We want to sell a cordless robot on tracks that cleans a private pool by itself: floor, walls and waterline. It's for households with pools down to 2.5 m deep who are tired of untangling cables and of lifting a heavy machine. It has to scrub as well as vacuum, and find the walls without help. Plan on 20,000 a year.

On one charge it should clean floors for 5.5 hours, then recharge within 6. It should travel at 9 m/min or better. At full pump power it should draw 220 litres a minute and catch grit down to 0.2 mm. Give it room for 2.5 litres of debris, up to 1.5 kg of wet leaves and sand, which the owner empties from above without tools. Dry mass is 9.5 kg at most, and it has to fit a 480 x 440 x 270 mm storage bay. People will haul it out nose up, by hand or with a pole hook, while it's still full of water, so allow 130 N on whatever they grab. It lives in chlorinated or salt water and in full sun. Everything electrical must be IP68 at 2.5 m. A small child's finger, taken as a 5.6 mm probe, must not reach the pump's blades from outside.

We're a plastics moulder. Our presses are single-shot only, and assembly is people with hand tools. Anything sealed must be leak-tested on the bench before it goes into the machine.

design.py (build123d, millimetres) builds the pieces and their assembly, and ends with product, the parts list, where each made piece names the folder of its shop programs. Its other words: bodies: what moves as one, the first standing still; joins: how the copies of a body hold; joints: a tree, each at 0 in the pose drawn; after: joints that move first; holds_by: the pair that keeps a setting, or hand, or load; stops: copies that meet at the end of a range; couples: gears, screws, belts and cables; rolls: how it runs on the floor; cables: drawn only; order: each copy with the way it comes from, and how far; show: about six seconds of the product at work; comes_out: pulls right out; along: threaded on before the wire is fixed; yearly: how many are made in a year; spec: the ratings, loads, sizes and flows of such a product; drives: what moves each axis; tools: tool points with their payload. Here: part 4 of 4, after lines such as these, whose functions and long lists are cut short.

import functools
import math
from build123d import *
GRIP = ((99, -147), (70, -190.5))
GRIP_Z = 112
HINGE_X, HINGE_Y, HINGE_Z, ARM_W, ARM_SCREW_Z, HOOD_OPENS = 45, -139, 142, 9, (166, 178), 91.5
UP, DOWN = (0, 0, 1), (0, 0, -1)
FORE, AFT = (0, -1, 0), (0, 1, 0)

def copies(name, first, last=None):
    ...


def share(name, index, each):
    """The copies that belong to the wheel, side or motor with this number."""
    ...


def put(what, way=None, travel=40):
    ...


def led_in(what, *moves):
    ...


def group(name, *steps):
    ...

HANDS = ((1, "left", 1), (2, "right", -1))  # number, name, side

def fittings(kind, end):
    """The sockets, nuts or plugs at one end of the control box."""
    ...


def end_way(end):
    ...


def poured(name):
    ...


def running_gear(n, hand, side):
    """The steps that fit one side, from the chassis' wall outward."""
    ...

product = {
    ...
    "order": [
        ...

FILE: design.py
        put("@pump", DOWN, 170), put(copies("Pump screw", 1, 4), DOWN, 150),
        put(["Float-1", "Nose float-1"], DOWN, 130), put("@control box", DOWN, 130), put(copies("Box screw", 1, 2), DOWN, 120),
        group("hood", put("Hood-1"), put(copies("Magnet", 3, 4), DOWN), put("Light board-1", FORE), put(copies("Light screw", 1, 2), FORE), poured("Thin lead potting-3"), poured("Light potting-1"),
              group("face", put("Face-1"), put("Light guide-1", AFT)), put("@face", FORE)),
        put("@hood", UP, 100), put(copies("Arm screw", 1, 4), AFT, 100),  # the hood is drawn shut; it is screwed on with its arms swung open, and stays open for the basket
        led_in(fittings("plug", 1), 8 * end_way(1), (0, 0, -130)),  # the rollers lie beside the robot
        put("Baffle-1", DOWN, 130), *(put(share("Baffle screw", n, 2), (side, 0, 0)) for n, _, side in HANDS), put("@rollers", DOWN, 100), put("Centre screw-1", FORE),
        *(step for hand in HANDS for step in running_gear(*hand)),
        led_in(fittings("plug", -1), 8 * end_way(-1), (0, 0, -130)),  # the bottom housing with the battery lies beside it
        put("@bottom", DOWN, 130), put(copies("Floor screw", 1, 6), DOWN, 130),
        group("basket", put("Basket-1"), put("Filter mesh-1", UP, 130), put("Inlet flap-1", UP, 110),
              group("basket lid", put("Basket lid-1"), put("Vent flap-1", UP)), put("@basket lid", UP)),
        put("@basket", UP, 220),
    ],
    "show": [{"light": True, "seconds": 0.5}, {"move": {"left front wheel": 240, "right front wheel": 240, "impeller": 2880}, "seconds": 2.5, "steady": True},
             {"move": {"hood": HOOD_OPENS}, "seconds": 1}, {"move": {"basket": 130}, "seconds": 1}, {"move": {"basket": 0}, "seconds": 0.8}, {"move": {"hood": 0}, "seconds": 0.8}],
    # The size is over the tracks: trims and fins stand proud of it. The power is the mean on floors; on walls it rises to 100 W.
    "spec": {"size": [385, 423, 242], "grams": 8200, "volts": 25.2, "watts": 32, "ip": 68, "run_hours": 5.5, "depth_m": 2.5,
             "loads": [{"on": "Top shell-1", "newtons": 130, "way": [0, -1, 0], "at": [0, GRIP[1][1], GRIP_Z + 8]}]},  # hung by its grip, full of water
}
